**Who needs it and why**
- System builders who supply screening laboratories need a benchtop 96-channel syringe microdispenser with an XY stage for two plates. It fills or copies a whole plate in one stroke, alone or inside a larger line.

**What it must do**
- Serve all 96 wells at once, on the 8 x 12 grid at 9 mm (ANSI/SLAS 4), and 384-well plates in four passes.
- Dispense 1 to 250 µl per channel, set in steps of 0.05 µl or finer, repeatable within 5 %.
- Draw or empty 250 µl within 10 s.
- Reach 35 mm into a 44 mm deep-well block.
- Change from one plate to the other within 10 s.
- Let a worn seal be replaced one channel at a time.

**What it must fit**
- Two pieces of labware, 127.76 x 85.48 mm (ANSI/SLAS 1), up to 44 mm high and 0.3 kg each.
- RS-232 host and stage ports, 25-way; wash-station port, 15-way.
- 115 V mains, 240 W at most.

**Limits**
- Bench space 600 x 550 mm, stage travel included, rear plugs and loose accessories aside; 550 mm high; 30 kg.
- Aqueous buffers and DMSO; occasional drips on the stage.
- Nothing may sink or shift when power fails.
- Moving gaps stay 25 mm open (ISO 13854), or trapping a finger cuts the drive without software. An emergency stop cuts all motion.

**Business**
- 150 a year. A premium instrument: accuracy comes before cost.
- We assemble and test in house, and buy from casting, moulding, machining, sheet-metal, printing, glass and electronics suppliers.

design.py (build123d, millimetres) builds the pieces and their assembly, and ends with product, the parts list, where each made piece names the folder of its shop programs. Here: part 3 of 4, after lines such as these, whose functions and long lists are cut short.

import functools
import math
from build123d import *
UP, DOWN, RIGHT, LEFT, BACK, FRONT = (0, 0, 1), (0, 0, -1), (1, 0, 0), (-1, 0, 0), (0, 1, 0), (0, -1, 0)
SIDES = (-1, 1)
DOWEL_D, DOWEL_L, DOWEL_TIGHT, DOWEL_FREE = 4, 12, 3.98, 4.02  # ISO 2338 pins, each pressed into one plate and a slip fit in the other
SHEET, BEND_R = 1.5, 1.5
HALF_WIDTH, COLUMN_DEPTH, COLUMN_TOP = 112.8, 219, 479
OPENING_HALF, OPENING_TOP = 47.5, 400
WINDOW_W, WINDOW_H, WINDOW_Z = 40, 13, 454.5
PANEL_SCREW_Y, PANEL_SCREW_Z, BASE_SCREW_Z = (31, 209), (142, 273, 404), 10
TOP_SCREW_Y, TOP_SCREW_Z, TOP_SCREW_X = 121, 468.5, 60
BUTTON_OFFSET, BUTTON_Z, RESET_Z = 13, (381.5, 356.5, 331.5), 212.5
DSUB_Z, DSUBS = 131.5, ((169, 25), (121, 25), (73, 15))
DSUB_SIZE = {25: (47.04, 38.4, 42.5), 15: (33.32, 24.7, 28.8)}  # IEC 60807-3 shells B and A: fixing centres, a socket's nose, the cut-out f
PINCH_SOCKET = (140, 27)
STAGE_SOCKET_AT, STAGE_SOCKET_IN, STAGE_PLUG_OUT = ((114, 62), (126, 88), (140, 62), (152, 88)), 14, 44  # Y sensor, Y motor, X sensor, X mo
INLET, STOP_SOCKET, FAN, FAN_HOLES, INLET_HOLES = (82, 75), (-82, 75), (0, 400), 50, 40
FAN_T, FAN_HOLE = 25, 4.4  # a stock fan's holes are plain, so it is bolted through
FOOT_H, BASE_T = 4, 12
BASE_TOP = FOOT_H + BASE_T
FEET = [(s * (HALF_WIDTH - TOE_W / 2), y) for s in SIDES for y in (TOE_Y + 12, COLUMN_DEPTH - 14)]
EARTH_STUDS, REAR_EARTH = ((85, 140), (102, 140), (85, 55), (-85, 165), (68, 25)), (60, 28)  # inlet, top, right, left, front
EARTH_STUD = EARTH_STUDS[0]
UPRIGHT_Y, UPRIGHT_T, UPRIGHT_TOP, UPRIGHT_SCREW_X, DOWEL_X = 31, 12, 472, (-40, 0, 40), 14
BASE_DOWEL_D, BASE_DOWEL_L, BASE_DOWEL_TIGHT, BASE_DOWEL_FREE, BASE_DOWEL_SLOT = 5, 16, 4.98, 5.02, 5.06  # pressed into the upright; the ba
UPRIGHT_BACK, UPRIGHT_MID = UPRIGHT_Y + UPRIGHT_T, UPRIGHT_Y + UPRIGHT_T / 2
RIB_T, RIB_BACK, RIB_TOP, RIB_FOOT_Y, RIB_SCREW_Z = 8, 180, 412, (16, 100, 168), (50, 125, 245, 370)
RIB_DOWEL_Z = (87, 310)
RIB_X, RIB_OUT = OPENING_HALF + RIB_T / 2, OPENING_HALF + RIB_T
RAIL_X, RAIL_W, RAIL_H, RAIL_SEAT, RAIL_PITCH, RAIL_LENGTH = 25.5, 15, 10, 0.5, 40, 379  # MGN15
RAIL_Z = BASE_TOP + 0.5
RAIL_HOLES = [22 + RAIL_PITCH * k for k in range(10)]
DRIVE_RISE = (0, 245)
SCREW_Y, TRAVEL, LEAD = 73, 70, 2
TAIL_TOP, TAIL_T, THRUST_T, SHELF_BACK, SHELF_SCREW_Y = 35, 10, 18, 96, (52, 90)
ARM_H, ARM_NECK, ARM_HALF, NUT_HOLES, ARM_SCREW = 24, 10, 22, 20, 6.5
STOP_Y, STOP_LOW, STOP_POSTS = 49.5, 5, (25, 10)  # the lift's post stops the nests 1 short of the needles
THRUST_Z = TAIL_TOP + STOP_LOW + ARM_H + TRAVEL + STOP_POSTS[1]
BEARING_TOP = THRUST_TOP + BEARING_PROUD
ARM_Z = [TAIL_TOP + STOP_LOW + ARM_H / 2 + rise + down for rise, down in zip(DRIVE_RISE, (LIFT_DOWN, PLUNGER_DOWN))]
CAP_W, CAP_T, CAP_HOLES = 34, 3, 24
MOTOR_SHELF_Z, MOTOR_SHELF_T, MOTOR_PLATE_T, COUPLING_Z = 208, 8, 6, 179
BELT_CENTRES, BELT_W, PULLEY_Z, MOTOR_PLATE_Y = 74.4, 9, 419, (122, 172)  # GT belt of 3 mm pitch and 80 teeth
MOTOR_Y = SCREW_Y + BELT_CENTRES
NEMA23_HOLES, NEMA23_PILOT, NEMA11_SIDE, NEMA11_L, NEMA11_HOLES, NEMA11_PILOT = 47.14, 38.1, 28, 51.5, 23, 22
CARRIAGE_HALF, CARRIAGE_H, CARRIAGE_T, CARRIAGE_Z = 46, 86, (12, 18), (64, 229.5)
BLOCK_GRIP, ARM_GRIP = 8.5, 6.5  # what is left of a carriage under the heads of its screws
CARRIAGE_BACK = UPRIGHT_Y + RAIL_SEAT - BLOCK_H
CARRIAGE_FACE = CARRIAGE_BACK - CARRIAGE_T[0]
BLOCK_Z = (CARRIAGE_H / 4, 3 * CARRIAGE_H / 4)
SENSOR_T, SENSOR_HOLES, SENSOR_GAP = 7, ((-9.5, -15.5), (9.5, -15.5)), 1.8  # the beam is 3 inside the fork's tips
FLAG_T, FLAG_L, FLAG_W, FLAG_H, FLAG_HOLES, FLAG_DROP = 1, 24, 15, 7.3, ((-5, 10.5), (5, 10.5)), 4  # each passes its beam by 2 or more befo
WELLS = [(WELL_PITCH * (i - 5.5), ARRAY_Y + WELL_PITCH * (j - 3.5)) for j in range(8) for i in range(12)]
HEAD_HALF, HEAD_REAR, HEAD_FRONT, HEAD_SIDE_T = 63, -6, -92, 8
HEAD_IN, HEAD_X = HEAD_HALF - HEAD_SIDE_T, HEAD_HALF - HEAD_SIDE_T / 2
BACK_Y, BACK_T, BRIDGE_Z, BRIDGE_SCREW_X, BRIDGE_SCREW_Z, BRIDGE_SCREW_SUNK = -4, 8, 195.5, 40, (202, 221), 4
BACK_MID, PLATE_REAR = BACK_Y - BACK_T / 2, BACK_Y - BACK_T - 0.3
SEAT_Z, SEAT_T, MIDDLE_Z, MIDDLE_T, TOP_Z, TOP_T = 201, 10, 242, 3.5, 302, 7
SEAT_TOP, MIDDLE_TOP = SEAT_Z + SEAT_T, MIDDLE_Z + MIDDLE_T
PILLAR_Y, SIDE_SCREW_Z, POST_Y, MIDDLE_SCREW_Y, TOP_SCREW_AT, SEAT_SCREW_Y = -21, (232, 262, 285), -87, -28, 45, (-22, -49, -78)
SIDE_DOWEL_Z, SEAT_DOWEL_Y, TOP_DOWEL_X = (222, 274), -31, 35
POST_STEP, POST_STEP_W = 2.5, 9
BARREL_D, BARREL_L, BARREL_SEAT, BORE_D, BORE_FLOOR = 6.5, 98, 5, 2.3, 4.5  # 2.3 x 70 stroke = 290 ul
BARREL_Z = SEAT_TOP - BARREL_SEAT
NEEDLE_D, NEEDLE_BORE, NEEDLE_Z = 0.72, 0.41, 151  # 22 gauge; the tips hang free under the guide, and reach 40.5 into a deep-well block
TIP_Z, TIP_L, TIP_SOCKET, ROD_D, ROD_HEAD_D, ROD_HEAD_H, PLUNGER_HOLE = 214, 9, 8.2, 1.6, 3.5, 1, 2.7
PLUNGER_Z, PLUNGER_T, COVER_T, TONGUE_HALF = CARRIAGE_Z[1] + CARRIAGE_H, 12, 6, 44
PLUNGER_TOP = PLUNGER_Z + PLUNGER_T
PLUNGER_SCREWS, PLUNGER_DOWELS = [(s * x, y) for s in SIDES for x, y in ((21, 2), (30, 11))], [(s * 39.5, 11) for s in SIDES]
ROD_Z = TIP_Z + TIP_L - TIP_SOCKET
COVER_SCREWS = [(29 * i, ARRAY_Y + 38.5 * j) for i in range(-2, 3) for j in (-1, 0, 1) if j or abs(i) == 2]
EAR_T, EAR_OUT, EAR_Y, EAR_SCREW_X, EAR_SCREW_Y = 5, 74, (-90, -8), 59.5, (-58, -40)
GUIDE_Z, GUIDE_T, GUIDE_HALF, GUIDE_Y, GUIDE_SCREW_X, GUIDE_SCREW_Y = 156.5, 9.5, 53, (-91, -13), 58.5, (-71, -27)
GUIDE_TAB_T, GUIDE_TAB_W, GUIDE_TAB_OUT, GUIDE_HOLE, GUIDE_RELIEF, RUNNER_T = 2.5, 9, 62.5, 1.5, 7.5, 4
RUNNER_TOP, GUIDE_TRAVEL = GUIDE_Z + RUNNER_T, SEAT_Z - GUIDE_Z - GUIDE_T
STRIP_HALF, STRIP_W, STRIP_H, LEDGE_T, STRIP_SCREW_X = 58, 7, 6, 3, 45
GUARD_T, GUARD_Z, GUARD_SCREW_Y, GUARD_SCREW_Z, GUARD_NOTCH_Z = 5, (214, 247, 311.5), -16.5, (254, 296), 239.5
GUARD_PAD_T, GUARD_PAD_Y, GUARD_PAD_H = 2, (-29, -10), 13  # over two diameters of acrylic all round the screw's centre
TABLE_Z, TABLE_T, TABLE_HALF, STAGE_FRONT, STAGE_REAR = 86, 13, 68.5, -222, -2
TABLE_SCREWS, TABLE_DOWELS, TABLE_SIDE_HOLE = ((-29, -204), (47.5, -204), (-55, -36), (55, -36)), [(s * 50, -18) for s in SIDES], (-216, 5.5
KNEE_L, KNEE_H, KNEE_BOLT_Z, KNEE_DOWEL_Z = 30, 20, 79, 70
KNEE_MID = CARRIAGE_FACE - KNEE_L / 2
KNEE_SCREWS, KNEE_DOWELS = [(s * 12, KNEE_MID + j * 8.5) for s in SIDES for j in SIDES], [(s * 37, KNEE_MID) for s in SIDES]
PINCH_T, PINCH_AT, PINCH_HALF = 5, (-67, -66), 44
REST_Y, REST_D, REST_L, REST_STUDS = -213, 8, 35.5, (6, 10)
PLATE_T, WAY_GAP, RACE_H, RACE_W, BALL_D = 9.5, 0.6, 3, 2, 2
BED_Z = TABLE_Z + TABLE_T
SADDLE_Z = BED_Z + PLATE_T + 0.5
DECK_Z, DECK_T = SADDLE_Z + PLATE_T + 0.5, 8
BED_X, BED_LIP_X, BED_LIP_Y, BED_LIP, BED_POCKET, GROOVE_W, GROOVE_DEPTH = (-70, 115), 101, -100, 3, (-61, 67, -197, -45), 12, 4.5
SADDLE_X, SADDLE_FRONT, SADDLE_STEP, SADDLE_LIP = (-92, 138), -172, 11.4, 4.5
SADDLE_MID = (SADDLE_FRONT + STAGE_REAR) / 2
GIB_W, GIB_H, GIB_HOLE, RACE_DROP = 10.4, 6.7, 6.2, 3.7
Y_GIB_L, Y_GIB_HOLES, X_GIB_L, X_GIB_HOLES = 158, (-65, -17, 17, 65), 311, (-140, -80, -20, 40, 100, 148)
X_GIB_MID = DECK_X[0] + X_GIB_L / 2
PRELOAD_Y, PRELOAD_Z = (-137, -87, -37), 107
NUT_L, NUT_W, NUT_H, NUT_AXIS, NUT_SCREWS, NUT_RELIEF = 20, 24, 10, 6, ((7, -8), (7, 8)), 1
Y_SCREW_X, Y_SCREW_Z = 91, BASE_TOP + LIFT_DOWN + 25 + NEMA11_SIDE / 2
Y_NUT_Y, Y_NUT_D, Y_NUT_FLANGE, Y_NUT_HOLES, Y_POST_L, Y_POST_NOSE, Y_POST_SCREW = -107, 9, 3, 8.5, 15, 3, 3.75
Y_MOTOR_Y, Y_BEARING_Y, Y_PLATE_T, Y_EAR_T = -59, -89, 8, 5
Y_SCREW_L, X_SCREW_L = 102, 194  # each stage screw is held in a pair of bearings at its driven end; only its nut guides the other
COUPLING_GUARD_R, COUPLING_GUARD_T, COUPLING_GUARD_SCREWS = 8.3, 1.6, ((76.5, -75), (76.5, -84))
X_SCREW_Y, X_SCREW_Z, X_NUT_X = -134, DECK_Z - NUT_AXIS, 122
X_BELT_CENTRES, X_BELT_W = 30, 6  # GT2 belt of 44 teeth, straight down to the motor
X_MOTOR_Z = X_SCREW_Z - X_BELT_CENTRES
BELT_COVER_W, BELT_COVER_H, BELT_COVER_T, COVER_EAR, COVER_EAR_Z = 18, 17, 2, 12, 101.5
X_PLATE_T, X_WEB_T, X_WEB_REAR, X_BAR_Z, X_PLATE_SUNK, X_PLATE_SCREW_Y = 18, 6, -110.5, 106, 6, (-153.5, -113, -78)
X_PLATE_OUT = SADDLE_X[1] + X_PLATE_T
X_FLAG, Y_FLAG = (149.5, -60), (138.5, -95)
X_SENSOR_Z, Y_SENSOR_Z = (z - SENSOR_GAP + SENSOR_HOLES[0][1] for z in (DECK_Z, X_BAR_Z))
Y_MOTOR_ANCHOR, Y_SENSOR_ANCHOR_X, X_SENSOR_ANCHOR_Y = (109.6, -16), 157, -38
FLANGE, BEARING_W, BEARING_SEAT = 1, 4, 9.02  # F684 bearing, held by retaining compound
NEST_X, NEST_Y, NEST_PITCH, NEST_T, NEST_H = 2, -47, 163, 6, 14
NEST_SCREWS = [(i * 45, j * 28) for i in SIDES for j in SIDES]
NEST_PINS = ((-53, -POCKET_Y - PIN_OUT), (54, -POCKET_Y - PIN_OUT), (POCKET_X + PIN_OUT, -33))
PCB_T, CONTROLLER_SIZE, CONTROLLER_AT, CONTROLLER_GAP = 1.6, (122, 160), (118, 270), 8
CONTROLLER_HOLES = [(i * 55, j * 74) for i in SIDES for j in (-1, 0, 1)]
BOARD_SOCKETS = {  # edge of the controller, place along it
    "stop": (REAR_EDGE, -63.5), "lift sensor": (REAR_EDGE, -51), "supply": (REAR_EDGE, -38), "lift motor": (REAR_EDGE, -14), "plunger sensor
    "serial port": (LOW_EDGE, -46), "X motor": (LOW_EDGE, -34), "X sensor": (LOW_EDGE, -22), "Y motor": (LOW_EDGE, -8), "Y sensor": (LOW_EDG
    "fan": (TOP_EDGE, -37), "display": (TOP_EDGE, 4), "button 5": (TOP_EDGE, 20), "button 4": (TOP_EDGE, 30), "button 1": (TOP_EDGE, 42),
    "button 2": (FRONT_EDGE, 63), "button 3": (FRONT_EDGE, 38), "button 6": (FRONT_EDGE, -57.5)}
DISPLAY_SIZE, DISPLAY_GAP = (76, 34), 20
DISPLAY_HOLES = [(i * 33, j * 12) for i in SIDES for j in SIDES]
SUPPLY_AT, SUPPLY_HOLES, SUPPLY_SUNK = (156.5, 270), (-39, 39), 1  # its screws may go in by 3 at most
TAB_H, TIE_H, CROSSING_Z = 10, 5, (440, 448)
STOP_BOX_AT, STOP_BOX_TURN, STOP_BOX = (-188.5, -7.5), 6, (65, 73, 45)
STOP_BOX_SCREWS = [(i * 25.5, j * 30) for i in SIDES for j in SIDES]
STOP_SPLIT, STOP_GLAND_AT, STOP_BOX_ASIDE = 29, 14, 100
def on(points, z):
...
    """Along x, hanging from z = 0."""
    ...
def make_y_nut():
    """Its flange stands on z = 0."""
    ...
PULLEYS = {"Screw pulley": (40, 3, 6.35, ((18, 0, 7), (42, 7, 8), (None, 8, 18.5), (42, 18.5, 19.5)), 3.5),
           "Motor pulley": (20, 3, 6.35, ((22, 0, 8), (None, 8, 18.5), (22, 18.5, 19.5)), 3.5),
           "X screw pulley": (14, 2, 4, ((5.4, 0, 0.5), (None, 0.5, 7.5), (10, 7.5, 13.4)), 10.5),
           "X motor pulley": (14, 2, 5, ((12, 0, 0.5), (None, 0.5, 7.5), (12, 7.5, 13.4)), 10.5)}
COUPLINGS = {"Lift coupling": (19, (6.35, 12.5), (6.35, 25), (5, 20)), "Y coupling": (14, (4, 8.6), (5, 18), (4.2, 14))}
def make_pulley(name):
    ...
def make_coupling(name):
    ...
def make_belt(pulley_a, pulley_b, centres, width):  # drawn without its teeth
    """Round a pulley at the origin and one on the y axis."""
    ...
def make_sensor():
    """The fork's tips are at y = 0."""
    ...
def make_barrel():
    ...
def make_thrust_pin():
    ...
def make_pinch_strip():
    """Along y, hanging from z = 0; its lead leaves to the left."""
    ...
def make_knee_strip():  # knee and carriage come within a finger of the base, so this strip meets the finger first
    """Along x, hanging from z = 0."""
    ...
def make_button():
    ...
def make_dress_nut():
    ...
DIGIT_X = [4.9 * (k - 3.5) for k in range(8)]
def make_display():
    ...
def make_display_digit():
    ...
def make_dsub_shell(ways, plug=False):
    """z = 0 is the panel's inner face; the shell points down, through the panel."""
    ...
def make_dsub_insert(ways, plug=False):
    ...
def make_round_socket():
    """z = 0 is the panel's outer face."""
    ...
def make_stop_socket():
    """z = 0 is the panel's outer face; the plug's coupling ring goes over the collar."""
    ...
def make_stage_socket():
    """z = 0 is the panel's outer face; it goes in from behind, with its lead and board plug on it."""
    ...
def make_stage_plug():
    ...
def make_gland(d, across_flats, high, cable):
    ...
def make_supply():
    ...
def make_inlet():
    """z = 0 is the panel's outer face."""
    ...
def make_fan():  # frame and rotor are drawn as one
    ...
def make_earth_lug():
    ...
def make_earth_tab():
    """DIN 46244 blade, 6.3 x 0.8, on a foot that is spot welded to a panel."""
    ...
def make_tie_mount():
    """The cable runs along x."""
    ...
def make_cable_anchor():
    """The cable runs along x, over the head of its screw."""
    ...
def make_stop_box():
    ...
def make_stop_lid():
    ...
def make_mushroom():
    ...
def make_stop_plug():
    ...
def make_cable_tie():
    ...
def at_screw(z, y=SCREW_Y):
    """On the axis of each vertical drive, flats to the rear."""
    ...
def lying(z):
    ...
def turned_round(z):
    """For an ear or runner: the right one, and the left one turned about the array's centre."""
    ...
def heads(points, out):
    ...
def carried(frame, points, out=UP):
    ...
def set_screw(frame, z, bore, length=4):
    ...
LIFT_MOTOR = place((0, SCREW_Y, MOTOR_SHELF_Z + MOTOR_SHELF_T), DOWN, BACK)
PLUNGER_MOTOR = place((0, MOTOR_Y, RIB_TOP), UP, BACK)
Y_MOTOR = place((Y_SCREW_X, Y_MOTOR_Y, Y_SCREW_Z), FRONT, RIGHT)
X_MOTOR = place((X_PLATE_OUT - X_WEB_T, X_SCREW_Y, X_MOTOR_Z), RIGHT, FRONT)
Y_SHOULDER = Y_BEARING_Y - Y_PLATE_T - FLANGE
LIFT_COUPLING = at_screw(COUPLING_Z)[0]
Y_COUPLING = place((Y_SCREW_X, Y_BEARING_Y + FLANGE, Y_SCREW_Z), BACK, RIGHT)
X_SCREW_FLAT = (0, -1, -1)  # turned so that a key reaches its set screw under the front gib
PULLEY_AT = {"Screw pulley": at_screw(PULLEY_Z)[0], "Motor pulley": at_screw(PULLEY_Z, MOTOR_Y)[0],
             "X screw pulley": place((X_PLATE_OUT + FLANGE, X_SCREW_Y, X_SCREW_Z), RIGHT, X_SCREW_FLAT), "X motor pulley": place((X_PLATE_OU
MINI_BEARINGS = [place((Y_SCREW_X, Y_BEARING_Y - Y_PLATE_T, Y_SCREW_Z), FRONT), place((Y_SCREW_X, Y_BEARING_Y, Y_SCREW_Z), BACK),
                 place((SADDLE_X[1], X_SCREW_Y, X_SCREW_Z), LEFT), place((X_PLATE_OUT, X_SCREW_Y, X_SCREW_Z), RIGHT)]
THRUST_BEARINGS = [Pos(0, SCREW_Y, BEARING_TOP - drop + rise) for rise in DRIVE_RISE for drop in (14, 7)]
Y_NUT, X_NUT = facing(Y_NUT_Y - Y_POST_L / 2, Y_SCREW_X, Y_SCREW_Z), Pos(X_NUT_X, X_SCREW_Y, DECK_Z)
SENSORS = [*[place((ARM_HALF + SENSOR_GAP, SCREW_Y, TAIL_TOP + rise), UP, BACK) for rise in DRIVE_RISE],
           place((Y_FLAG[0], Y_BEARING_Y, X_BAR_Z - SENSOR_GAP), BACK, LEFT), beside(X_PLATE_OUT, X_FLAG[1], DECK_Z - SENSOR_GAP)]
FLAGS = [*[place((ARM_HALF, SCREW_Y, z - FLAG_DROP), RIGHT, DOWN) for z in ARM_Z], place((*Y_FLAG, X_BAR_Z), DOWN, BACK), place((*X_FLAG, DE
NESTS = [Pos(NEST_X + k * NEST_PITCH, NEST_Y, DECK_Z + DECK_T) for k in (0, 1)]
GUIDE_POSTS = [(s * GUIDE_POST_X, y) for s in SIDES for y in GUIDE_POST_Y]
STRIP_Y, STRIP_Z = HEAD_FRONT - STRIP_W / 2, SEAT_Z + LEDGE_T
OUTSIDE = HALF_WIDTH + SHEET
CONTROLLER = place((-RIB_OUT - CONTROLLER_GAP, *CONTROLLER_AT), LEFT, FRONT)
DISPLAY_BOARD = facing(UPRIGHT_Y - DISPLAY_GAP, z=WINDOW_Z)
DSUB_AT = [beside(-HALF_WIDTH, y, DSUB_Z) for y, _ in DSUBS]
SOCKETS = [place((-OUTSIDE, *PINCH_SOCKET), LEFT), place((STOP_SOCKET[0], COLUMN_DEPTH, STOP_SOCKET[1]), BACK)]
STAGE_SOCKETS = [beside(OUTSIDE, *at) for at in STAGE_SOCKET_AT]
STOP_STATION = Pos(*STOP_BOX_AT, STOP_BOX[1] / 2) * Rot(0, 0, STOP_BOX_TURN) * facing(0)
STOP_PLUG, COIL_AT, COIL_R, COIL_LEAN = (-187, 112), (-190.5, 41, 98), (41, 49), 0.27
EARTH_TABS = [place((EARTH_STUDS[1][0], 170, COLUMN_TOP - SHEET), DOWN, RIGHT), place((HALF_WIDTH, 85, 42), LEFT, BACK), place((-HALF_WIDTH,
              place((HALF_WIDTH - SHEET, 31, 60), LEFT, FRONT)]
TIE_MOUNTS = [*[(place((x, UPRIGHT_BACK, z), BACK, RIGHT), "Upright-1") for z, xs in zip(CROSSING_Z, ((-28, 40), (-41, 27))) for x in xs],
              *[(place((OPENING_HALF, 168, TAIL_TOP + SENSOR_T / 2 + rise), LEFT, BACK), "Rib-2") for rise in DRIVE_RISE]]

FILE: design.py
# Y sensor, Y motor, X sensor, X motor
ANCHORS = [place((Y_SENSOR_ANCHOR_X, Y_BEARING_Y, Y_SENSOR_Z), BACK, RIGHT), place((*Y_MOTOR_ANCHOR, BED_Z), DOWN, RIGHT),
           beside(X_PLATE_OUT, X_SENSOR_ANCHOR_Y, X_SENSOR_Z), place((X_PLATE_OUT - X_WEB_T / 2, X_WEB_REAR, X_MOTOR_Z), BACK, RIGHT)]
CLINCH_NUTS = ([place((s * (HALF_WIDTH - SHEET), y, z), (-s, 0, 0)) for y in PANEL_SCREW_Y for s in SIDES for z in PANEL_SCREW_Z]
               + heads([(INLET[0] + s * INLET_HOLES / 2, COLUMN_DEPTH - SHEET, INLET[1]) for s in SIDES], FRONT)
               + [place((s * (HALF_WIDTH - SHEET), TOP_SCREW_Y, TOP_SCREW_Z), (-s, 0, 0)) for s in SIDES]
               + heads([(s * TOP_SCREW_X, COLUMN_DEPTH - 2 * SHEET, TOP_SCREW_Z) for s in SIDES], FRONT))


def coil(angle, across=0, out=0):
    """A point of the stop button's coiled cable."""
    a = math.radians(angle)
    return (COIL_AT[0] + across + COIL_LEAN * COIL_R[1] * math.sin(a), COIL_AT[1] + (COIL_R[0] + out) * math.cos(a), COIL_AT[2] + (COIL_R[1] + out) * math.sin(a))


def cable_tie(angle, head):
    return place(coil(angle), Vector(coil(angle + 1)) - Vector(coil(angle - 1)), head)


# name: standard, thread, length, places
SCREWS = {
    "Upright screw": ("ISO4762", 5, 16, heads([(x, UPRIGHT_MID, FOOT_H + 5.5) for x in UPRIGHT_SCREW_X], DOWN)),
    "Rib foot screw": ("ISO4762", 4, 16, heads([(s * RIB_X, y, FOOT_H + 4.5) for s in SIDES for y in RIB_FOOT_Y], DOWN)),
    "Rib screw": ("ISO4762", 4, 16, [place((s * RIB_OUT, y, z), (s, 0, 0)) for s in SIDES for y, z in RIB_SCREWS]),
    "Shelf screw": ("ISO4762", 4, 16, [place((s * RIB_OUT, y, z), (s, 0, 0)) for s in SIDES for y, z in SHELF_SCREWS]),
    "Rail screw": ("ISO4762", 3, 12, heads([(s * RAIL_X, UPRIGHT_Y + RAIL_SEAT - RAIL_H + 4.5, z) for s in SIDES for z in RAIL_HOLES], FRONT)),
    "Block screw": ("ISO4762", 3, 12, heads([(x, CARRIAGE_BACK - BLOCK_GRIP, z + low) for low in CARRIAGE_Z for x, z in BLOCK_SCREWS], FRONT)),
    "Arm screw": ("ISO4762", 5, 20, heads([(0, CARRIAGE_BACK - ARM_GRIP, z + s * ARM_SCREW) for z in ARM_Z for s in SIDES], FRONT)),
    "Lead nut screw": ("ISO4762", 4, 12, heads([p for z in ARM_Z for p in on(square(NUT_HOLES, 0, SCREW_Y), z + ARM_H / 2 + 5)], UP)),
    "Cap screw": ("ISO4762", 3, 10, heads([p for rise in DRIVE_RISE for p in on(square(CAP_HOLES, 0, SCREW_Y), BEARING_TOP + CAP_T + rise)], UP)),
    "Stop screw": ("ISO4762", 5, 10, heads([(0, STOP_Y, TAIL_TOP + rise) for rise in DRIVE_RISE], UP)),
    "Lift motor screw": ("ISO4762", 4, 12, carried(LIFT_MOTOR, on(square(NEMA23_HOLES), MOTOR_SHELF_T))),
    "Plunger motor screw": ("ISO4762", 4, 10, carried(PLUNGER_MOTOR, on(square(NEMA23_HOLES), MOTOR_PLATE_T))),
    "Motor plate screw": ("ISO4762", 4, 16, heads([(s * RIB_X, y, RIB_TOP + MOTOR_PLATE_T) for s in SIDES for y in MOTOR_PLATE_Y], UP)),
    "Set screw": ("ISO4026", 3, 4, [*[set_screw(LIFT_COUPLING, z, 6.35) for z in COUPLINGS["Lift coupling"][3]],
                                    *[set_screw(PULLEY_AT[n], PULLEYS[n][4], 6.35) for n in ("Screw pulley", "Motor pulley")],
                                    *[set_screw(Y_COUPLING, z, bore) for z, bore in zip(COUPLINGS["Y coupling"][3], (4, 5))]]),
    "X set screw": ("ISO4026", 3, 3, [set_screw(PULLEY_AT[n], PULLEYS[n][4], PULLEYS[n][2], 3) for n in ("X screw pulley", "X motor pulley")]),
    "Sensor screw": ("ISO7380", 3, 12, [p for frame in SENSORS for p in carried(frame, on(SENSOR_HOLES, SENSOR_T))]),
    "Flag screw": ("ISO7380", 3, 5, [p for frame in FLAGS for p in carried(frame, on(FLAG_HOLES, FLAG_T))]),
    "Bridge screw": ("ISO4762", 5, 50, heads([(x, UPRIGHT_BACK - BRIDGE_SCREW_SUNK, z) for x, z in BRIDGE_SCREWS], BACK)),
    "Head side screw": ("ISO4762", 4, 12, [place((s * (HEAD_HALF - 4.5), BACK_MID, z), (s, 0, 0)) for s in SIDES for z in SIDE_SCREW_Z]),
    "Seat screw": ("ISO4762", 3, 16, heads([(s * HEAD_X, y, SEAT_Z + 3.5) for s in SIDES for y in SEAT_SCREW_Y], DOWN)),
    "Middle plate screw": ("ISO7380", 3, 10, heads([(s * HEAD_X, MIDDLE_SCREW_Y, MIDDLE_TOP) for s in SIDES], UP)),
    "Top plate screw": ("ISO7380", 3, 12, heads(on(TOP_PLATE_SCREWS, TOP_Z + TOP_T), UP)),
    "Head post screw": ("ISO7045", 3, 10, heads(on(HEAD_POSTS, TOP_Z + TOP_T - POST_STEP), UP)),
    "Ear screw": ("ISO10642", 3, 12, heads([(s * EAR_SCREW_X, y, SEAT_Z - EAR_T) for s in SIDES for y in EAR_SCREW_Y], DOWN)),
    "Guide screw": ("ISO7045", 3, 6, heads([(s * GUIDE_SCREW_X, y, RUNNER_TOP + GUIDE_TAB_T) for s in SIDES for y in GUIDE_SCREW_Y], UP)),
    "Guide post screw": ("ISO7045", 3, 6, heads(on(GUIDE_POSTS, SEAT_Z + 0.5), UP)),
    "Strip screw": ("ISO4762", 2.5, 8, heads([(s * STRIP_SCREW_X, STRIP_Y, SEAT_Z) for s in SIDES], DOWN)),
    "Clip screw": ("ISO4762", 2.5, 12, heads([(0, STRIP_Y, SEAT_Z)], DOWN)),
    "Guard screw": ("ISO7380", 3, 10, [place((s * (HEAD_HALF + GUARD_T), GUARD_SCREW_Y, GUARD_SCREW_Z[0]), (s, 0, 0)) for s in SIDES]),
    "Guard pad screw": ("ISO7380", 3, 12, [place((s * (HEAD_HALF + GUARD_T + GUARD_PAD_T), GUARD_SCREW_Y, GUARD_SCREW_Z[1]), (s, 0, 0)) for s in SIDES]),
    "Plunger plate screw": ("ISO4762", 5, 20, heads(on(PLUNGER_SCREWS, PLUNGER_TOP - 5.5), UP)),
    "Cover screw": ("ISO7380", 3, 12, heads(on(COVER_SCREWS, PLUNGER_TOP + COVER_T), UP)),
    "Knee screw": ("ISO4762", 5, 16, heads(on(KNEE_SCREWS, BED_Z - 5.5), UP)),
    "Knee bolt": ("ISO4762", 6, 40, heads([(s * RAIL_X, CARRIAGE_FACE - KNEE_L, KNEE_BOLT_Z) for s in SIDES], FRONT)),
    "Table screw": ("ISO4762", 4, 16, heads(on(TABLE_SCREWS, TABLE_Z + 4.5), DOWN)),
    "Y plate screw": ("ISO4762", 3, 10, heads(on(Y_PLATE_SCREWS, BED_Z + PLATE_T - GROOVE_DEPTH), UP) + heads(on(Y_EAR_SCREWS, BED_Z - Y_EAR_T), DOWN)),
    "Y stop screw": ("ISO4762", 3, 4, heads(on([Y_STOP], BED_Z + PLATE_T - GROOVE_DEPTH), UP)),
    "Y motor screw": ("ISO4762", 2.5, 12, carried(Y_MOTOR, on(square(NEMA11_HOLES), Y_PLATE_T))),
    "Coupling guard screw": ("ISO7380", 3, 6, heads(on(COUPLING_GUARD_SCREWS, BED_Z - COUPLING_GUARD_T), DOWN)),
    "Y post screw": ("ISO4762", 3, 12, heads(on(Y_POST_SCREWS, SADDLE_Z + PLATE_T - 3.5), UP)),
    "Y nut screw": ("ISO7380", 3, 8, carried(Y_NUT, [(s * Y_NUT_HOLES, 0, Y_NUT_FLANGE) for s in SIDES])),
    "X nut screw": ("ISO4762", 3, 10, carried(X_NUT, on(NUT_SCREWS, 4.5 - NUT_H), DOWN)),
    "Y gib screw": ("ISO4762", 3, 10, heads(on(Y_GIB_SCREWS, SADDLE_Z - GIB_H + 3.2), DOWN)),
    "X gib screw": ("ISO4762", 3, 8, heads(on(X_GIB_SCREWS, DECK_Z - GIB_H + 3.2), DOWN)),
    "Preload screw": ("ISO4026", 2.5, 10, heads([(Y_GIB_X[0] - GIB_W - 10, y, PRELOAD_Z) for y in PRELOAD_Y], LEFT)),
    "X plate screw": ("ISO4762", 3, 20, heads([(X_PLATE_OUT - X_PLATE_SUNK, y, SADDLE_Z + PLATE_T / 2) for y in X_PLATE_SCREW_Y], RIGHT)),
    "X motor screw": ("ISO4762", 2.5, 10, carried(X_MOTOR, on(square(NEMA11_HOLES), X_WEB_T))),
    "Anchor screw": ("ISO10642", 3, 6, [frame * Pos(0, 0, 2) for frame in ANCHORS]),
    "Belt cover screw": ("ISO7380", 3, 8, heads([(X_PLATE_OUT + BELT_COVER_T, y, z) for y, z in BELT_COVER_SCREWS], RIGHT)),
    "Nest screw": ("ISO10642", 4, 12, [p for frame in NESTS for p in carried(frame, on(NEST_SCREWS, NEST_T - 0.12))]),
    "Board screw": ("ISO7045", 3, 6, carried(CONTROLLER, on(CONTROLLER_HOLES, PCB_T)) + carried(DISPLAY_BOARD, on(DISPLAY_HOLES, PCB_T))),
    "Supply screw": ("ISO4762", 3, 10, heads([(OPENING_HALF + SUPPLY_SUNK, SUPPLY_AT[0], SUPPLY_AT[1] + z) for z in SUPPLY_HOLES], LEFT)),
    "Earth screw": ("ISO4762", 4, 10, heads(on(EARTH_STUDS, BASE_TOP + 0.8), UP)),
    "Earth stud screw": ("ISO7045", 4, 8, heads([(REAR_EARTH[0], COLUMN_DEPTH, REAR_EARTH[1])], BACK)),
    "Front screw": ("ISO7045", 3, 6, heads([(x, 0, z) for x, z in FRONT_SCREWS], FRONT)),
    "Panel screw": ("ISO7380", 3, 6, [place((s * OUTSIDE, y, z), (s, 0, 0)) for s in SIDES for y, z in SIDE_PANEL_SCREWS] + heads([(s * TOP_SCREW_X, COLUMN_DEPTH, TOP_SCREW_Z) for s in SIDES], BACK)),
    "Inlet screw": ("ISO7380", 3, 8, heads([(INLET[0] + s * INLET_HOLES / 2, COLUMN_DEPTH + 2.5, INLET[1]) for s in SIDES], BACK)),
    "Fan screw": ("ISO7045", 4, 35, heads([(x, COLUMN_DEPTH, z) for x, z in square(FAN_HOLES, *FAN)], BACK)),
    "Stop box screw": ("ISO7045", 4, 20, carried(STOP_STATION, on(STOP_BOX_SCREWS, STOP_BOX[2] - 4))),
}


SHELVES = ("Tail shelf-1", "Thrust shelf-1", "Tail shelf-2", "Thrust shelf-2", "Motor shelf-1")
# name: for each pin the plate that it is pressed into, its place in the joint's face, and the way it stands out
DOWELS = {
    "Rib dowel": [("Upright-1", (s * OPENING_HALF, UPRIGHT_MID, z), (s, 0, 0)) for s in SIDES for z in RIB_DOWEL_Z],
    "Shelf dowel": [(name, (-OPENING_HALF, SCREW_Y, z), LEFT) for name, z in zip(SHELVES, SHELF_Z)],
    "Bridge dowel": [("Bridge-1", (x, y, z), way) for y, way in ((BACK_Y, FRONT), (UPRIGHT_Y, BACK)) for x, z in BRIDGE_DOWELS],
    "Head side dowel": [("Head back-1", (s * HEAD_IN, BACK_MID, z), (s, 0, 0)) for s in SIDES for z in SIDE_DOWEL_Z],
    "Seat dowel": [(name, (s * HEAD_X, SEAT_DOWEL_Y, SEAT_TOP), DOWN) for s, name in zip(SIDES, ("Left head side-1", "Right head side-1"))],
    "Top plate dowel": [("Head back-1", (s * TOP_DOWEL_X, BACK_MID, TOP_Z), UP) for s in SIDES],
    "Plunger plate dowel": [("Plunger carriage-1", point, UP) for point in on(PLUNGER_DOWELS, PLUNGER_Z)],
    "Knee dowel": [*[("Knee-1", (s * RAIL_X, CARRIAGE_FACE, KNEE_DOWEL_Z), BACK) for s in SIDES], *[("Knee-1", point, UP) for point in on(KNEE_DOWELS, TABLE_Z)]],
    "Table dowel": [("Table-1", point, UP) for point in on(TABLE_DOWELS, BED_Z)],
}


def dowels(name):
    return [place(point, way) * Pos(0, 0, -DOWEL_L / 2) * make_dowel(DOWEL_D, DOWEL_L) for _, point, way in DOWELS[name]]


def screws(name):
    standard, d, length, places = SCREWS[name]
    return [p * make_screw(standard, d, length) for p in places]


def copies(part, places):
    return [p * part for p in places]


def in_wells(part, z):
    return [Pos(x, y, z) * part for x, y in WELLS]


def numbered(name, *numbers):
    """Copies of a piece: one number n gives 1 to n; two give from and to."""
    first, last = numbers if len(numbers) == 2 else (1, numbers[0] if numbers else len(DOWELS.get(name) or SCREWS[name][3]))
    return [f"{name}-{k}" for k in range(first, last + 1)]


def put(names, way=UP, travel=60, **more):
    return {"put": [names] if isinstance(names, str) else names, "from": list(way), "travel": travel, **more}


def drive_in(name, *numbers):
    """Steps that drive those screws, each along its own axis."""
    _, _, length, places = SCREWS[name]
    ways = {}
    for copy in numbered(name, *numbers):
        way = Plane(places[int(copy.rpartition("-")[2]) - 1]).z_dir
        ways.setdefault(tuple(round(v, 6) + 0 for v in way), []).append(copy)
    return [put(names, way, length + 8) for way, names in ways.items()]


def press_in(name, *numbers):
    """Steps that press those dowels home."""
    return [put(copy, DOWELS[name][int(copy.rpartition("-")[2]) - 1][2], DOWEL_L + 4) for copy in numbered(name, *numbers)]


def group(name, *steps):
    return {"group": name, "steps": list(steps)}


def pair(name, k):
    return [f"{name} inner ring-{k}", f"{name} outer ring-{k}"]


def lower_in(name, lift):
    """A step that brings a group in from behind, so much too high, and sets it down."""
    return {"put": [f"@{name}"], "path": [[0, 0, lift], [0, 180, 0]]}


def fix_shelf(name):
    """Steps that pin and screw a shelf to the left rib, while the right side is still open."""
    k = SHELVES.index(name) + 1
    return [*press_in("Shelf dowel", k, k), *drive_in("Shelf screw", 2 * k - 1, 2 * k)]


def vertical_drive(k):
    """Steps that build the lift's (1) or the plungers' (2) drive on the bench, and fit it from the bottom up."""
    return [group(f"tail shelf {k}", put(f"Tail shelf-{k}"), *drive_in("Stop screw", k, k), put(f"Home sensor-{k}"), *drive_in("Sensor screw", 2 * k - 1, 2 * k)),
            put(f"@tail shelf {k}", RIGHT, 110), *fix_shelf(f"Tail shelf-{k}"),
            group(f"thrust shelf {k}", put(f"Thrust shelf-{k}"), put(("Lift stop post-1", "Plunger stop post-1")[k - 1], DOWN, 12), put(pair("Thrust bearing", 2 * k - 1), UP, 20), put(pair("Thrust bearing", 2 * k), UP, 20)),
            group(f"vertical drive {k}", put([f"Lead screw-{k}", f"Lead nut-{k}"]), put(f"Nut arm-{k}", DOWN, 110), *drive_in("Lead nut screw", 4 * k - 3, 4 * k),
                  put(f"Flag-{k}", RIGHT, 20), *drive_in("Flag screw", 2 * k - 1, 2 * k), put(f"@thrust shelf {k}", UP, 70), put(f"Lock nut-{k}", UP, 35),
                  put(f"Bearing cap-{k}", UP, 35), *drive_in("Cap screw", 4 * k - 3, 4 * k), put(pair("Tail bearing", k), DOWN, 12)),
            lower_in(f"vertical drive {k}", 9), *fix_shelf(f"Thrust shelf-{k}"), *drive_in("Arm screw", 2 * k - 1, 2 * k)]


def made(folder, finish="#16171a anodised aluminium", material="aluminium 6061-T6", **more):
    return {"folder": folder, "material": material, "finish": finish, **more}


def bought(name, finish, grams=None, **more):
    return {"bought": name, "finish": finish, **({"grams": grams} if grams else {}), **more}


def station(body, point, way):
    return [body, [round(v, 2) for v in Vector(point)], [round(v, 3) + 0 for v in Vector(way).normalized()]]


def cable(d, finish, *corners, radius=0):
    """A cable in straight runs with rounded corners; a body's name among the corners holds for those after it."""
    body, bodies, points = "frame", [], []
    for corner in corners:
        if isinstance(corner, str):
            body = corner
        else:
            bodies.append(body)
            points.append(Vector(corner))
    legs = [b - a for a, b in zip(points, points[1:])]
    turns = [0, *[math.tan(math.radians(a.get_angle(b)) / 2) for a, b in zip(legs, legs[1:])], 0]
    through = [(bodies[0], points[0], legs[0])]
    for k in range(1, len(legs)):
        reach = turns[k] * min(radius or 4.5 * d, legs[k - 1].length / (turns[k - 1] + turns[k]), legs[k].length / (turns[k] + turns[k + 1]))
        through += [(bodies[k], points[k] - legs[k - 1].normalized() * reach, legs[k - 1]), (bodies[k], points[k] + legs[k].normalized() * reach, legs[k])]
    through.append((bodies[-1], points[-1], legs[-1]))
    apart = [s for s, after in zip(through, through[1:]) if (s[1] - after[1]).length > 0.5]
    return {"d": d, "finish": finish, "through": [station(*s) for s in (*apart, through[-1])]}


def mouth(name):
    """Where a lead enters its socket at the controller's edge."""
    way, along = BOARD_SOCKETS[name]
    u, v = (way[0] * CONTROLLER_SIZE[0] / 2, along) if way[0] else (along, way[1] * CONTROLLER_SIZE[1] / 2)
    return (LANE_X, CONTROLLER_AT[0] - u, CONTROLLER_AT[1] + v)


def from_behind(name, y):
    """The last corner and the end of a lead that comes round the left rib."""
    return (LANE_X, y, mouth(name)[2]), mouth(name)


def upright_into(name, z):
    return (*mouth(name)[:2], z), mouth(name)


def button_lead(k, *corners):
    return cable(2.5, "black rubber", *[BUTTONS[k].from_local_coords((0, 0, -SHEET - depth)) for depth in (16, 27)], *corners)


def stage_leads(k, d, name, *corners):
    """From the controller through both ribs to its socket in the right panel; and from the plug, in a slack loop, to its anchor on the stage."""
    y, z = STAGE_SOCKET_AT[k]
    return [cable(d, "#9a9c98 rubber", *upright_into(name, z)[::-1], (HALF_WIDTH - STAGE_SOCKET_IN, y, z)),
            cable(d, "#9a9c98 rubber", (OUTSIDE + STAGE_PLUG_OUT, y, z), (OUTSIDE + STAGE_PLUG_OUT + 16 + 7 * k, y, z), *corners)]


def earth_lead(k, *corners):
    """From a panel's tab to its own stud in the base."""
    x, y = EARTH_STUDS[k + 1]
    return cable(2.5, "#7fb028 plastic", (EARTH_TABS[k] * Pos(0, 0, TAB_H)).position, *corners, (x, y + 30, BASE_TOP + 2.3), (x, y + 16, BASE_TOP + 2.3))


def coil_turn(angle):
    """The five turns of the coil twist round each other."""
    twist = math.radians(angle / 5)
    return coil(angle, 6.2 * math.cos(twist), 6.2 * math.sin(twist))


LANE_X, PANEL_IN = -RIB_OUT - CONTROLLER_GAP - PCB_T - 3, -HALF_WIDTH + 8
INLET_BACK, TERMINAL_X, TERMINAL_Z = COLUMN_DEPTH - 45, RIB_OUT + 22, SUPPLY_AT[1] - 64
SENSOR_LEAD = [(OPENING_HALF - TIE_H, SCREW_Y + 12.5, TAIL_TOP + SENSOR_T / 2 + rise) for rise in DRIVE_RISE]
STOP_GLAND_TOP = (STOP_STATION * Pos(0, STOP_BOX[1] / 2, STOP_GLAND_AT)).position
CABLES = [
    cable(6, "black rubber", (INLET[0], INLET_BACK, 94), (TERMINAL_X, 140, 110), (TERMINAL_X, 140, TERMINAL_Z)),  # mains: live, neutral, earth
    cable(2.5, "#7fb028 plastic", (EARTH_STUD[0], INLET_BACK, 60), (EARTH_STUD[0], 158, 60), (EARTH_STUD[0], 172, BASE_TOP + 2.3), (EARTH_STUD[0], EARTH_STUD[1] + 16, BASE_TOP + 2.3)),  # earth to the base
    cable(2.5, "#7fb028 plastic", (80, INLET_BACK, 72), (80, 161, 72), (REAR_EARTH[0], 161, 72), (REAR_EARTH[0], COLUMN_DEPTH - SHEET - 2.3, 62), (REAR_EARTH[0], COLUMN_DEPTH - SHEET - 2.3, REAR_EARTH[1] + 16)),  # earth to the rear panel
    earth_lead(0), earth_lead(1, (85, 85, 42)), earth_lead(2, (-85, 195, 42)), earth_lead(3, (82, 31, 60), (68, 55, 50)),
    cable(5, "black rubber", (TERMINAL_X, 199, TERMINAL_Z), (TERMINAL_X, 205, 160), (LANE_X, 205, 160), *from_behind("supply", 205)),
    cable(5, "black rubber", (0, SCREW_Y + 28.2, 264), (0, 203, mouth("lift motor")[2]), *from_behind("lift motor", 203)),
    cable(5, "black rubber", (0, 150, RIB_TOP - 51), (0, 150, mouth("plunger motor")[2]), (0, 203, mouth("plunger motor")[2]), *from_behind("plunger motor", 203)),
    cable(3, "black rubber", SENSOR_LEAD[0], (SENSOR_LEAD[0][0], 194, SENSOR_LEAD[0][2]), (-30, 194, SENSOR_LEAD[0][2]), (-30, 194, mouth("lift sensor")[2]), *from_behind("lift sensor", 194)),
    cable(3, "black rubber", SENSOR_LEAD[1], (SENSOR_LEAD[1][0], 194, SENSOR_LEAD[1][2]), *from_behind("plunger sensor", 194)),
    cable(3, "black rubber", (FAN[0] - 30, 198, 378), (LANE_X, 198, 378), *upright_into("fan", 378)),
    cable(3, "black rubber", (STOP_SOCKET[0], COLUMN_DEPTH - 13, STOP_SOCKET[1]), (STOP_SOCKET[0], 192, STOP_SOCKET[1]), (LANE_X, 192, 185), *from_behind("stop", 192)),
    cable(3, "black rubber", (-OUTSIDE + 13, *PINCH_SOCKET), (-85, *PINCH_SOCKET), (-85, mouth("pinch")[1], PINCH_SOCKET[1]), *upright_into("pinch", 70)),
    cable(4, "grey rubber", (PANEL_IN, DSUBS[0][0], DSUB_Z), *upright_into("serial port", DSUB_Z)),
    cable(4, "grey rubber", (PANEL_IN, DSUBS[1][0], DSUB_Z), (-86, DSUBS[1][0], DSUB_Z), *upright_into("stage port", 165)),
    cable(4, "grey rubber", (PANEL_IN, DSUBS[2][0], DSUB_Z), *upright_into("wash port", DSUB_Z)),
    cable(4, "grey rubber", (-DISPLAY_SIZE[0] / 2, 6.5, WINDOW_Z), (LANE_X, 6.5, WINDOW_Z), *upright_into("display", WINDOW_Z)),
    button_lead(0, *upright_into("button 1", BUTTON_Z[0])),
    *[button_lead(k, (LANE_X, 45, mouth(f"button {k + 1}")[2]), mouth(f"button {k + 1}")) for k in (1, 2, 5)],
    *[button_lead(k, (x, UPRIGHT_BACK + TIE_H, BUTTON_Z[k - 3]), (x, UPRIGHT_BACK + TIE_H, z), (LANE_X, UPRIGHT_BACK + TIE_H, z), *upright_into(f"button {k + 1}", z)) for k, x, z in zip((3, 4), (63, 75), CROSSING_Z)],

    *stage_leads(0, 4, "Y sensor", (176, 50, 4), (226, -24, 4), "lift", (186, Y_BEARING_Y + TIE_H, Y_SENSOR_Z), (Y_FLAG[0] + 12.5, Y_BEARING_Y + TIE_H, Y_SENSOR_Z)),
    *stage_leads(1, 4.5, "Y motor", (188, 70, 14), (176, 20, 25), "lift", (142, Y_MOTOR_ANCHOR[1], BED_Z - TIE_H), (Y_SCREW_X + NEMA11_SIDE / 2, Y_MOTOR_ANCHOR[1], BED_Z - TIE_H)),
    *stage_leads(2, 4, "X sensor", (202, 80, 4), (272, -72, 4), "saddle", (260, -90, 46), (195, -12, 90), (X_PLATE_OUT + TIE_H, -5, X_SENSOR_Z), (X_PLATE_OUT + TIE_H, X_FLAG[1] + 12.5, X_SENSOR_Z)),
    *stage_leads(3, 4.5, "X motor", (214, 95, 5), (282, -84, 5), "saddle", (254, -113, 50), (196, X_WEB_REAR + TIE_H, X_MOTOR_Z), (108, X_WEB_REAR + TIE_H, X_MOTOR_Z), (108, X_SCREW_Y + NEMA11_SIDE / 2, X_MOTOR_Z)),
    cable(2.5, "black rubber", "lift", (PINCH_AT[0], PINCH_AT[1] + PINCH_HALF, TABLE_Z - PINCH_T / 2), (PINCH_AT[0], KNEE_MID, TABLE_Z - PINCH_T / 2),  # from strip to strip
          (PINCH_AT[0], KNEE_MID, TABLE_Z - KNEE_H - PINCH_T / 2), (-PINCH_HALF, KNEE_MID, TABLE_Z - KNEE_H - PINCH_T / 2)),
    cable(2.5, "black rubber", "lift", (-TABLE_HALF - 16.5, -27, TABLE_Z - 2.5), (-100, -27, TABLE_Z - 2.5), (-129, 10, 76.5), "frame", (-162, 16, 103.5), (-143.5, 40, 96), (-151, 38, 1.3), (-133, 150, 1.3), (-150, 178, 1.3),
          (-186, 184, 1.3), (-214, 164, 1.3), (-182, *PINCH_SOCKET), (-OUTSIDE - 42, *PINCH_SOCKET), radius=30),  # pinch strip
    {"d": 6, "finish": "#7d7674 rubber", "through": [station("stop station", STOP_GLAND_TOP, UP), station("stop station", STOP_GLAND_TOP + (0, 0, 21), UP),  # stop button
                                                    *[station("stop station", coil_turn(a), Vector(coil_turn(a - 1)) - Vector(coil_turn(a + 1))) for a in range(135, -1400, -45)],
                                                    station("stop station", (*STOP_PLUG, 50), DOWN), station("stop station", (*STOP_PLUG, 33), DOWN)]},
]


if __name__ == "__main__":
    assembly = Compound(children=[
        Pos(0, 0, FOOT_H) * make_base(),  # Base-1
        *copies(make_foot(), [Pos(x, y, FOOT_H) for x, y in FEET]),  # Foot
        *copies(make_dowel(BASE_DOWEL_D, BASE_DOWEL_L), [Pos(s * DOWEL_X, UPRIGHT_MID, BASE_TOP - BASE_DOWEL_L / 2) for s in SIDES]),  # Dowel
        facing(UPRIGHT_BACK) * make_upright(),  # Upright-1
        *copies(make_rib(), [beside(-RIB_OUT), beside(OPENING_HALF)]),  # Rib
        Pos(0, 0, OPENING_TOP) * make_lintel(),  # Lintel-1
        *copies(make_rail(), [facing(UPRIGHT_Y + RAIL_SEAT, s * RAIL_X, RAIL_Z) for s in SIDES]),  # Rail
        *copies(make_rail_block(), [facing(UPRIGHT_Y + RAIL_SEAT, s * RAIL_X, low + z) for low in CARRIAGE_Z for s in SIDES for z in BLOCK_Z]),  # Rail block
        facing(CARRIAGE_BACK, z=CARRIAGE_Z[0]) * make_lift_carriage(),  # Lift carriage-1
        facing(CARRIAGE_BACK, z=CARRIAGE_Z[1]) * make_plunger_carriage(),  # Plunger carriage-1
        *copies(make_tail_shelf(), lying(TAIL_TOP - TAIL_T)),  # Tail shelf
        *copies(make_thrust_shelf(), lying(THRUST_Z)),  # Thrust shelf
        *copies(make_bearing_cap(), lying(BEARING_TOP)),  # Bearing cap
        *copies(make_lead_screw(), at_screw(TAIL_TOP)),  # Lead screw
        *copies(make_lead_nut(), [Pos(0, SCREW_Y, z + ARM_H / 2) for z in ARM_Z]),  # Lead nut
        *copies(make_nut_arm(), [Pos(0, SCREW_Y, z - ARM_H / 2) for z in ARM_Z]),  # Nut arm
        *copies(make_round((12.5, 0, 7), bore=8), lying(TAIL_TOP - 7)),  # Tail bearing inner ring
        *copies(make_round((22, 0, 7), bore=12.6), lying(TAIL_TOP - 7)),  # Tail bearing outer ring
        *copies(make_round((14.8, 0, 7), bore=8), THRUST_BEARINGS),  # Thrust bearing inner ring
        *copies(make_round((22, 0, 7), bore=14.9), THRUST_BEARINGS),  # Thrust bearing outer ring
        *copies(make_lock_nut(8), at_screw(BEARING_TOP)),  # Lock nut
        place((0, STOP_Y, THRUST_Z), DOWN) * make_standoff(4, 7, STOP_POSTS[0], 8),  # Lift stop post-1
        place((0, STOP_Y, THRUST_Z + DRIVE_RISE[1]), DOWN) * make_standoff(4, 7, STOP_POSTS[1], 8),  # Plunger stop post-1
        Pos(0, SCREW_Y, MOTOR_SHELF_Z) * make_motor_shelf(),  # Motor shelf-1
        Pos(0, MOTOR_Y, RIB_TOP) * make_motor_plate(),  # Motor plate-1
        *copies(make_stator(23), [LIFT_MOTOR, PLUNGER_MOTOR]),  # Large motor stator
        *copies(make_rotor(23), [LIFT_MOTOR, PLUNGER_MOTOR]),  # Large motor rotor
        LIFT_COUPLING * make_coupling("Lift coupling"),  # Lift coupling-1
        PULLEY_AT["Screw pulley"] * make_pulley("Screw pulley"),  # Screw pulley-1
        PULLEY_AT["Motor pulley"] * make_pulley("Motor pulley"),  # Motor pulley-1
        Pos(0, SCREW_Y, PULLEY_Z + 8.75) * make_belt("Screw pulley", "Motor pulley", BELT_CENTRES, BELT_W),  # Plunger belt-1
        *copies(make_sensor(), SENSORS),  # Home sensor
        *copies(make_flag(), FLAGS),  # Flag
        Pos(0, 0, BRIDGE_Z) * make_bridge(),  # Bridge-1
        facing(BACK_Y) * make_head_back(),  # Head back-1
        beside(-HEAD_HALF) * make_left_head_side(),  # Left head side-1
        beside(HEAD_IN) * make_right_head_side(),  # Right head side-1
        Pos(0, 0, SEAT_Z) * make_seat_plate(),  # Seat plate-1
        Pos(0, 0, MIDDLE_Z) * make_middle_plate(),  # Middle plate-1
        Pos(0, 0, TOP_Z) * make_top_plate(),  # Top plate-1
        *copies(make_head_post(), [Pos(x, y, MIDDLE_TOP) for x, y in HEAD_POSTS]),  # Head post
        *in_wells(make_barrel(), BARREL_Z),  # Barrel
        *in_wells(make_round((NEEDLE_D, 0, BARREL_Z + BORE_FLOOR - NEEDLE_Z), bore=NEEDLE_BORE), NEEDLE_Z),  # Needle
        *in_wells(make_plunger_rod(), ROD_Z),  # Plunger rod
        *in_wells(make_plunger_tip(), TIP_Z),  # Plunger tip
        Pos(0, 0, PLUNGER_Z) * make_plunger_plate(),  # Plunger plate-1
        Pos(0, 0, PLUNGER_TOP) * make_plunger_pad(),  # Plunger pad-1
        Pos(0, 0, PLUNGER_TOP) * make_plunger_cover(),  # Plunger cover-1
        *copies(make_ear(), turned_round(SEAT_Z - EAR_T)),  # Ear
        *copies(make_runner(), turned_round(GUIDE_Z)),  # Runner
        Pos(0, 0, GUIDE_Z) * make_needle_guide(),  # Needle guide-1
        *copies(make_guide_post(), [Pos(x, y, RUNNER_TOP) for x, y in GUIDE_POSTS]),  # Guide post
        *copies(make_round((7, 0, 0.5), bore=3.2), [Pos(x, y, SEAT_Z) for x, y in GUIDE_POSTS]),  # Guide washer
        Pos(0, STRIP_Y, STRIP_Z) * make_front_strip(),  # Front strip-1
        Pos(0, STRIP_Y, STRIP_Z + STRIP_H) * make_clip(),  # Clip-1
        facing(HEAD_FRONT) * make_upper_guard_front(),  # Upper guard front-1
        facing(HEAD_FRONT) * make_lower_guard_front(),  # Lower guard front-1
        *copies(make_upper_guard_side(), [beside(-HEAD_HALF - GUARD_T), beside(HEAD_HALF)]),  # Upper guard side
        *copies(make_lower_guard_side(), [beside(-HEAD_HALF - GUARD_T), beside(HEAD_HALF)]),  # Lower guard side
        *copies(make_guard_pad(), [beside(x, z=GUARD_SCREW_Z[1]) for x in (-HEAD_HALF - GUARD_T - GUARD_PAD_T, HEAD_HALF + GUARD_T)]),  # Guard pad
        Pos(0, 0, TABLE_Z) * make_table(),  # Table-1
        Pos(0, 0, TABLE_Z - KNEE_H) * make_knee(),  # Knee-1
        Pos(0, REST_Y, TABLE_Z - REST_L) * make_rest_rod(),  # Rest rod-1
        place((0, REST_Y, TABLE_Z - REST_L), DOWN) * make_dome_nut(),  # Dome nut-1
        Pos(*PINCH_AT, TABLE_Z) * make_pinch_strip(),  # Pinch strip-1
        Pos(0, KNEE_MID, TABLE_Z - KNEE_H) * make_knee_strip(),  # Knee strip-1
        Pos(0, 0, BED_Z) * make_stage_bed(),  # Stage bed-1
        Pos(0, 0, SADDLE_Z) * make_saddle(),  # Saddle-1
        Pos(0, 0, DECK_Z) * make_deck(),  # Deck-1
        *copies(make_race(STAGE_REAR - STAGE_FRONT), [Pos(x, (STAGE_FRONT + STAGE_REAR) / 2, BED_Z + RACE_Z) * Rot(0, 0, -90 * s) for s, x in zip(SIDES, BED_X)]),  # Y race
        *copies(make_ball_race(Y_GIB_L), [Pos(x, SADDLE_MID, BED_Z + RACE_Z) * Rot(0, 0, -90 * s) for s, x in zip(SIDES, BED_X)]),  # Y ball race
        *copies(make_y_gib(), [Pos(x, SADDLE_MID, SADDLE_Z) * Rot(0, 0, -90 * s) for s, x in zip(SIDES, Y_GIB_X)]),  # Y gib
        *copies(make_race(SADDLE_X[1] - SADDLE_X[0]), [Pos(sum(SADDLE_X) / 2, y, SADDLE_Z + RACE_Z) * Rot(0, 0, 90 - 90 * s) for s, y in zip(SIDES, X_RACE_Y)]),  # X race
        *copies(make_ball_race(X_GIB_L), [Pos(X_GIB_MID, y, SADDLE_Z + RACE_Z) * Rot(0, 0, 90 - 90 * s) for s, y in zip(SIDES, X_RACE_Y)]),  # X ball race
        *copies(make_x_gib(), [Pos(X_GIB_MID, y, DECK_Z) * Rot(0, 0, 90 - 90 * s) for s, y in zip(SIDES, X_GIB_Y)]),  # X gib
        Y_MOTOR * make_y_motor_plate(),  # Y motor plate-1
        facing(Y_BEARING_Y) * make_y_bearing_plate(),  # Y bearing plate-1
        Pos(0, 0, 0) * make_coupling_guard(),  # Coupling guard-1
        facing(Y_NUT_Y + Y_POST_L / 2, Y_SCREW_X, Y_SCREW_Z) * make_y_post(),  # Y post-1
        beside(SADDLE_X[1]) * make_x_drive_plate(),  # X drive plate-1
        beside(X_PLATE_OUT) * make_belt_cover(),  # Belt cover-1
        *copies(make_stator(11), [Y_MOTOR, X_MOTOR]),  # Small motor stator
        *copies(make_rotor(11), [Y_MOTOR, X_MOTOR]),  # Small motor rotor
        place((Y_SCREW_X, Y_SHOULDER, Y_SCREW_Z), BACK, RIGHT) * make_stage_screw(Y_SCREW_L, 18.2),  # Y lead screw-1
        place((SADDLE_X[1] - FLANGE, X_SCREW_Y, X_SCREW_Z), RIGHT, X_SCREW_FLAT) * make_stage_screw(X_SCREW_L, X_PLATE_T + 15.4),  # X lead screw-1
        Y_NUT * make_y_nut(),  # Y lead nut-1
        X_NUT * make_x_nut(),  # X lead nut-1
        *copies(make_round((6, FLANGE - BEARING_W, FLANGE), bore=4), MINI_BEARINGS),  # Stage bearing inner ring
        *copies(make_round((9, FLANGE - BEARING_W, 0), (10.3, 0, FLANGE), bore=6.1), MINI_BEARINGS),  # Stage bearing outer ring
        Y_COUPLING * make_coupling("Y coupling"),  # Y coupling-1
        PULLEY_AT["X screw pulley"] * make_pulley("X screw pulley"),  # X screw pulley-1
        PULLEY_AT["X motor pulley"] * make_pulley("X motor pulley"),  # X motor pulley-1
        beside(X_PLATE_OUT + FLANGE + 1, X_SCREW_Y, X_MOTOR_Z) * make_belt("X motor pulley", "X screw pulley", X_BELT_CENTRES, X_BELT_W),  # X belt-1
        *copies(make_nest(), NESTS),  # Nest
        *copies(make_thrust_pin(), [nest * Pos(x, y) for nest in NESTS for x, y in NEST_PINS]),  # Thrust pin
        Pos(0, 0, 0) * make_front_cover(),  # Front cover-1
        Pos(0, 0, 0) * make_rear_panel(),  # Rear panel-1
        Pos(0, 0, 0) * make_top_panel(),  # Top panel-1
        beside(-OUTSIDE) * make_left_panel(),  # Left panel-1
        beside(HALF_WIDTH) * make_right_panel(),  # Right panel-1
        *copies(make_round((CLINCH_HOLE, -0.9, 0), (6.3, 0, 1.5), bore=3), CLINCH_NUTS),  # Clinch nut
        *copies(make_button(), [b.location for b in BUTTONS[:5]]),  # Black button
        BUTTONS[5].location * make_button(),  # Red button-1
        *copies(make_dress_nut(), [b.location for b in BUTTONS]),  # Dress nut
        CONTROLLER * make_controller_board(),  # Controller board-1
        *copies(make_standoff(3, 5.5, CONTROLLER_GAP, 6), carried(CONTROLLER, on(CONTROLLER_HOLES, -CONTROLLER_GAP))),  # Short standoff
        DISPLAY_BOARD * make_display_board(),  # Display board-1
        *copies(make_standoff(3, 5.5, DISPLAY_GAP, 6), carried(DISPLAY_BOARD, on(DISPLAY_HOLES, -DISPLAY_GAP))),  # Long standoff
        DISPLAY_BOARD * Pos(0, 0, PCB_T) * make_display(),  # Display-1
        *copies(make_display_digit(), [DISPLAY_BOARD * Pos(x, 0, PCB_T) for x in DIGIT_X]),  # Display digit
        beside(RIB_OUT, *SUPPLY_AT) * make_supply(),  # Power supply-1
        place((INLET[0], COLUMN_DEPTH, INLET[1]), BACK, LEFT) * make_inlet(),  # Mains inlet-1
        facing(COLUMN_DEPTH - SHEET, *FAN) * make_fan(),  # Fan-1
        *copies(make_lock_nut(4), [facing(COLUMN_DEPTH - SHEET - FAN_T, x, z) for x, z in square(FAN_HOLES, *FAN)]),  # Fan nut
        *copies(make_earth_lug(), [facing(COLUMN_DEPTH - SHEET, *REAR_EARTH), *[Pos(x, y, BASE_TOP) for x, y in EARTH_STUDS]]),  # Earth lug
        *copies(make_earth_tab(), EARTH_TABS),  # Earth tab
        *copies(make_tie_mount(), [p for p, _ in TIE_MOUNTS]),  # Tie mount
        *copies(make_cable_anchor(), ANCHORS),  # Cable anchor
        facing(COLUMN_DEPTH - SHEET - 0.8, *REAR_EARTH) * make_nut(4, 7, 3.2),  # Earth nut-1
        DSUB_AT[0] * make_dsub_shell(25),  # Serial port shell-1
        DSUB_AT[0] * make_dsub_insert(25),  # Serial port insert-1
        DSUB_AT[1] * make_dsub_shell(25, plug=True),  # Stage port shell-1
        DSUB_AT[1] * make_dsub_insert(25, plug=True),  # Stage port insert-1
        DSUB_AT[2] * make_dsub_shell(15),  # Wash port shell-1
        DSUB_AT[2] * make_dsub_insert(15),  # Wash port insert-1
        *copies(make_standoff(3, 4.75, 4.8, 5.5), heads([(-OUTSIDE, y, DSUB_Z + s * DSUB_SIZE[ways][0] / 2) for y, ways in DSUBS for s in SIDES], LEFT)),  # Jack screw
        SOCKETS[0] * make_round_socket(),  # Pinch socket-1
        SOCKETS[1] * make_stop_socket(),  # Stop socket-1
        *copies(make_nut(16, 18, 3), [p * Pos(0, 0, -SHEET - 3) for p in SOCKETS] + STAGE_SOCKETS),  # Socket nut
        SOCKETS[0] * make_round((12, -8.5, 1.5), (15, 1.5, 30), (12.5, 30, 33), (9, 33, 42)),  # Pinch plug-1
        *copies(make_stage_socket(), STAGE_SOCKETS[::2]),  # Sensor socket
        *copies(make_stage_socket(), STAGE_SOCKETS[1::2]),  # Motor socket
        *copies(make_stage_plug(), STAGE_SOCKETS[::2]),  # Sensor plug
        *copies(make_stage_plug(), STAGE_SOCKETS[1::2]),  # Motor plug
        STOP_STATION * make_stop_box(),  # Stop box-1
        STOP_STATION * make_stop_lid(),  # Stop lid-1
        STOP_STATION * Pos(0, 0, STOP_BOX[2]) * make_mushroom(),  # Stop button-1
        STOP_STATION * place((0, STOP_BOX[1] / 2, STOP_GLAND_AT), BACK) * make_gland(20, 23, 21, 6),  # Stop gland-1
        Pos(*STOP_PLUG) * make_stop_plug(),  # Stop plug-1
        *copies(make_cable_tie(), [cable_tie(-8, LEFT), cable_tie(135, RIGHT)]),  # Cable tie
        *dowels("Rib dowel"),  # Rib dowel
        *dowels("Shelf dowel"),  # Shelf dowel
        *dowels("Bridge dowel"),  # Bridge dowel
        *dowels("Head side dowel"),  # Head side dowel
        *dowels("Seat dowel"),  # Seat dowel
        *dowels("Top plate dowel"),  # Top plate dowel
        *dowels("Plunger plate dowel"),  # Plunger plate dowel
        *dowels("Knee dowel"),  # Knee dowel
        *dowels("Table dowel"),  # Table dowel
        *screws("Upright screw"),  # Upright screw
        *screws("Rib foot screw"),  # Rib foot screw
        *screws("Rib screw"),  # Rib screw
        *screws("Shelf screw"),  # Shelf screw
        *screws("Rail screw"),  # Rail screw
        *screws("Block screw"),  # Block screw
        *screws("Arm screw"),  # Arm screw
        *screws("Lead nut screw"),  # Lead nut screw
        *screws("Cap screw"),  # Cap screw
        *screws("Stop screw"),  # Stop screw
        *screws("Lift motor screw"),  # Lift motor screw
        *screws("Plunger motor screw"),  # Plunger motor screw
        *screws("Motor plate screw"),  # Motor plate screw
        *screws("Set screw"),  # Set screw
        *screws("X set screw"),  # X set screw
        *screws("Sensor screw"),  # Sensor screw
        *screws("Flag screw"),  # Flag screw
        *screws("Bridge screw"),  # Bridge screw
        *screws("Head side screw"),  # Head side screw
        *screws("Seat screw"),  # Seat screw
        *screws("Middle plate screw"),  # Middle plate screw
        *screws("Top plate screw"),  # Top plate screw
        *screws("Head post screw"),  # Head post screw
        *screws("Ear screw"),  # Ear screw
        *screws("Guide screw"),  # Guide screw
        *screws("Guide post screw"),  # Guide post screw
        *screws("Strip screw"),  # Strip screw
        *screws("Clip screw"),  # Clip screw
        *screws("Guard screw"),  # Guard screw
        *screws("Guard pad screw"),  # Guard pad screw
        *screws("Plunger plate screw"),  # Plunger plate screw
        *screws("Cover screw"),  # Cover screw
        *screws("Knee screw"),  # Knee screw
        *screws("Knee bolt"),  # Knee bolt
        *screws("Table screw"),  # Table screw
        *screws("Y plate screw"),  # Y plate screw
        *screws("Y stop screw"),  # Y stop screw
        *screws("Y motor screw"),  # Y motor screw
        *screws("Coupling guard screw"),  # Coupling guard screw
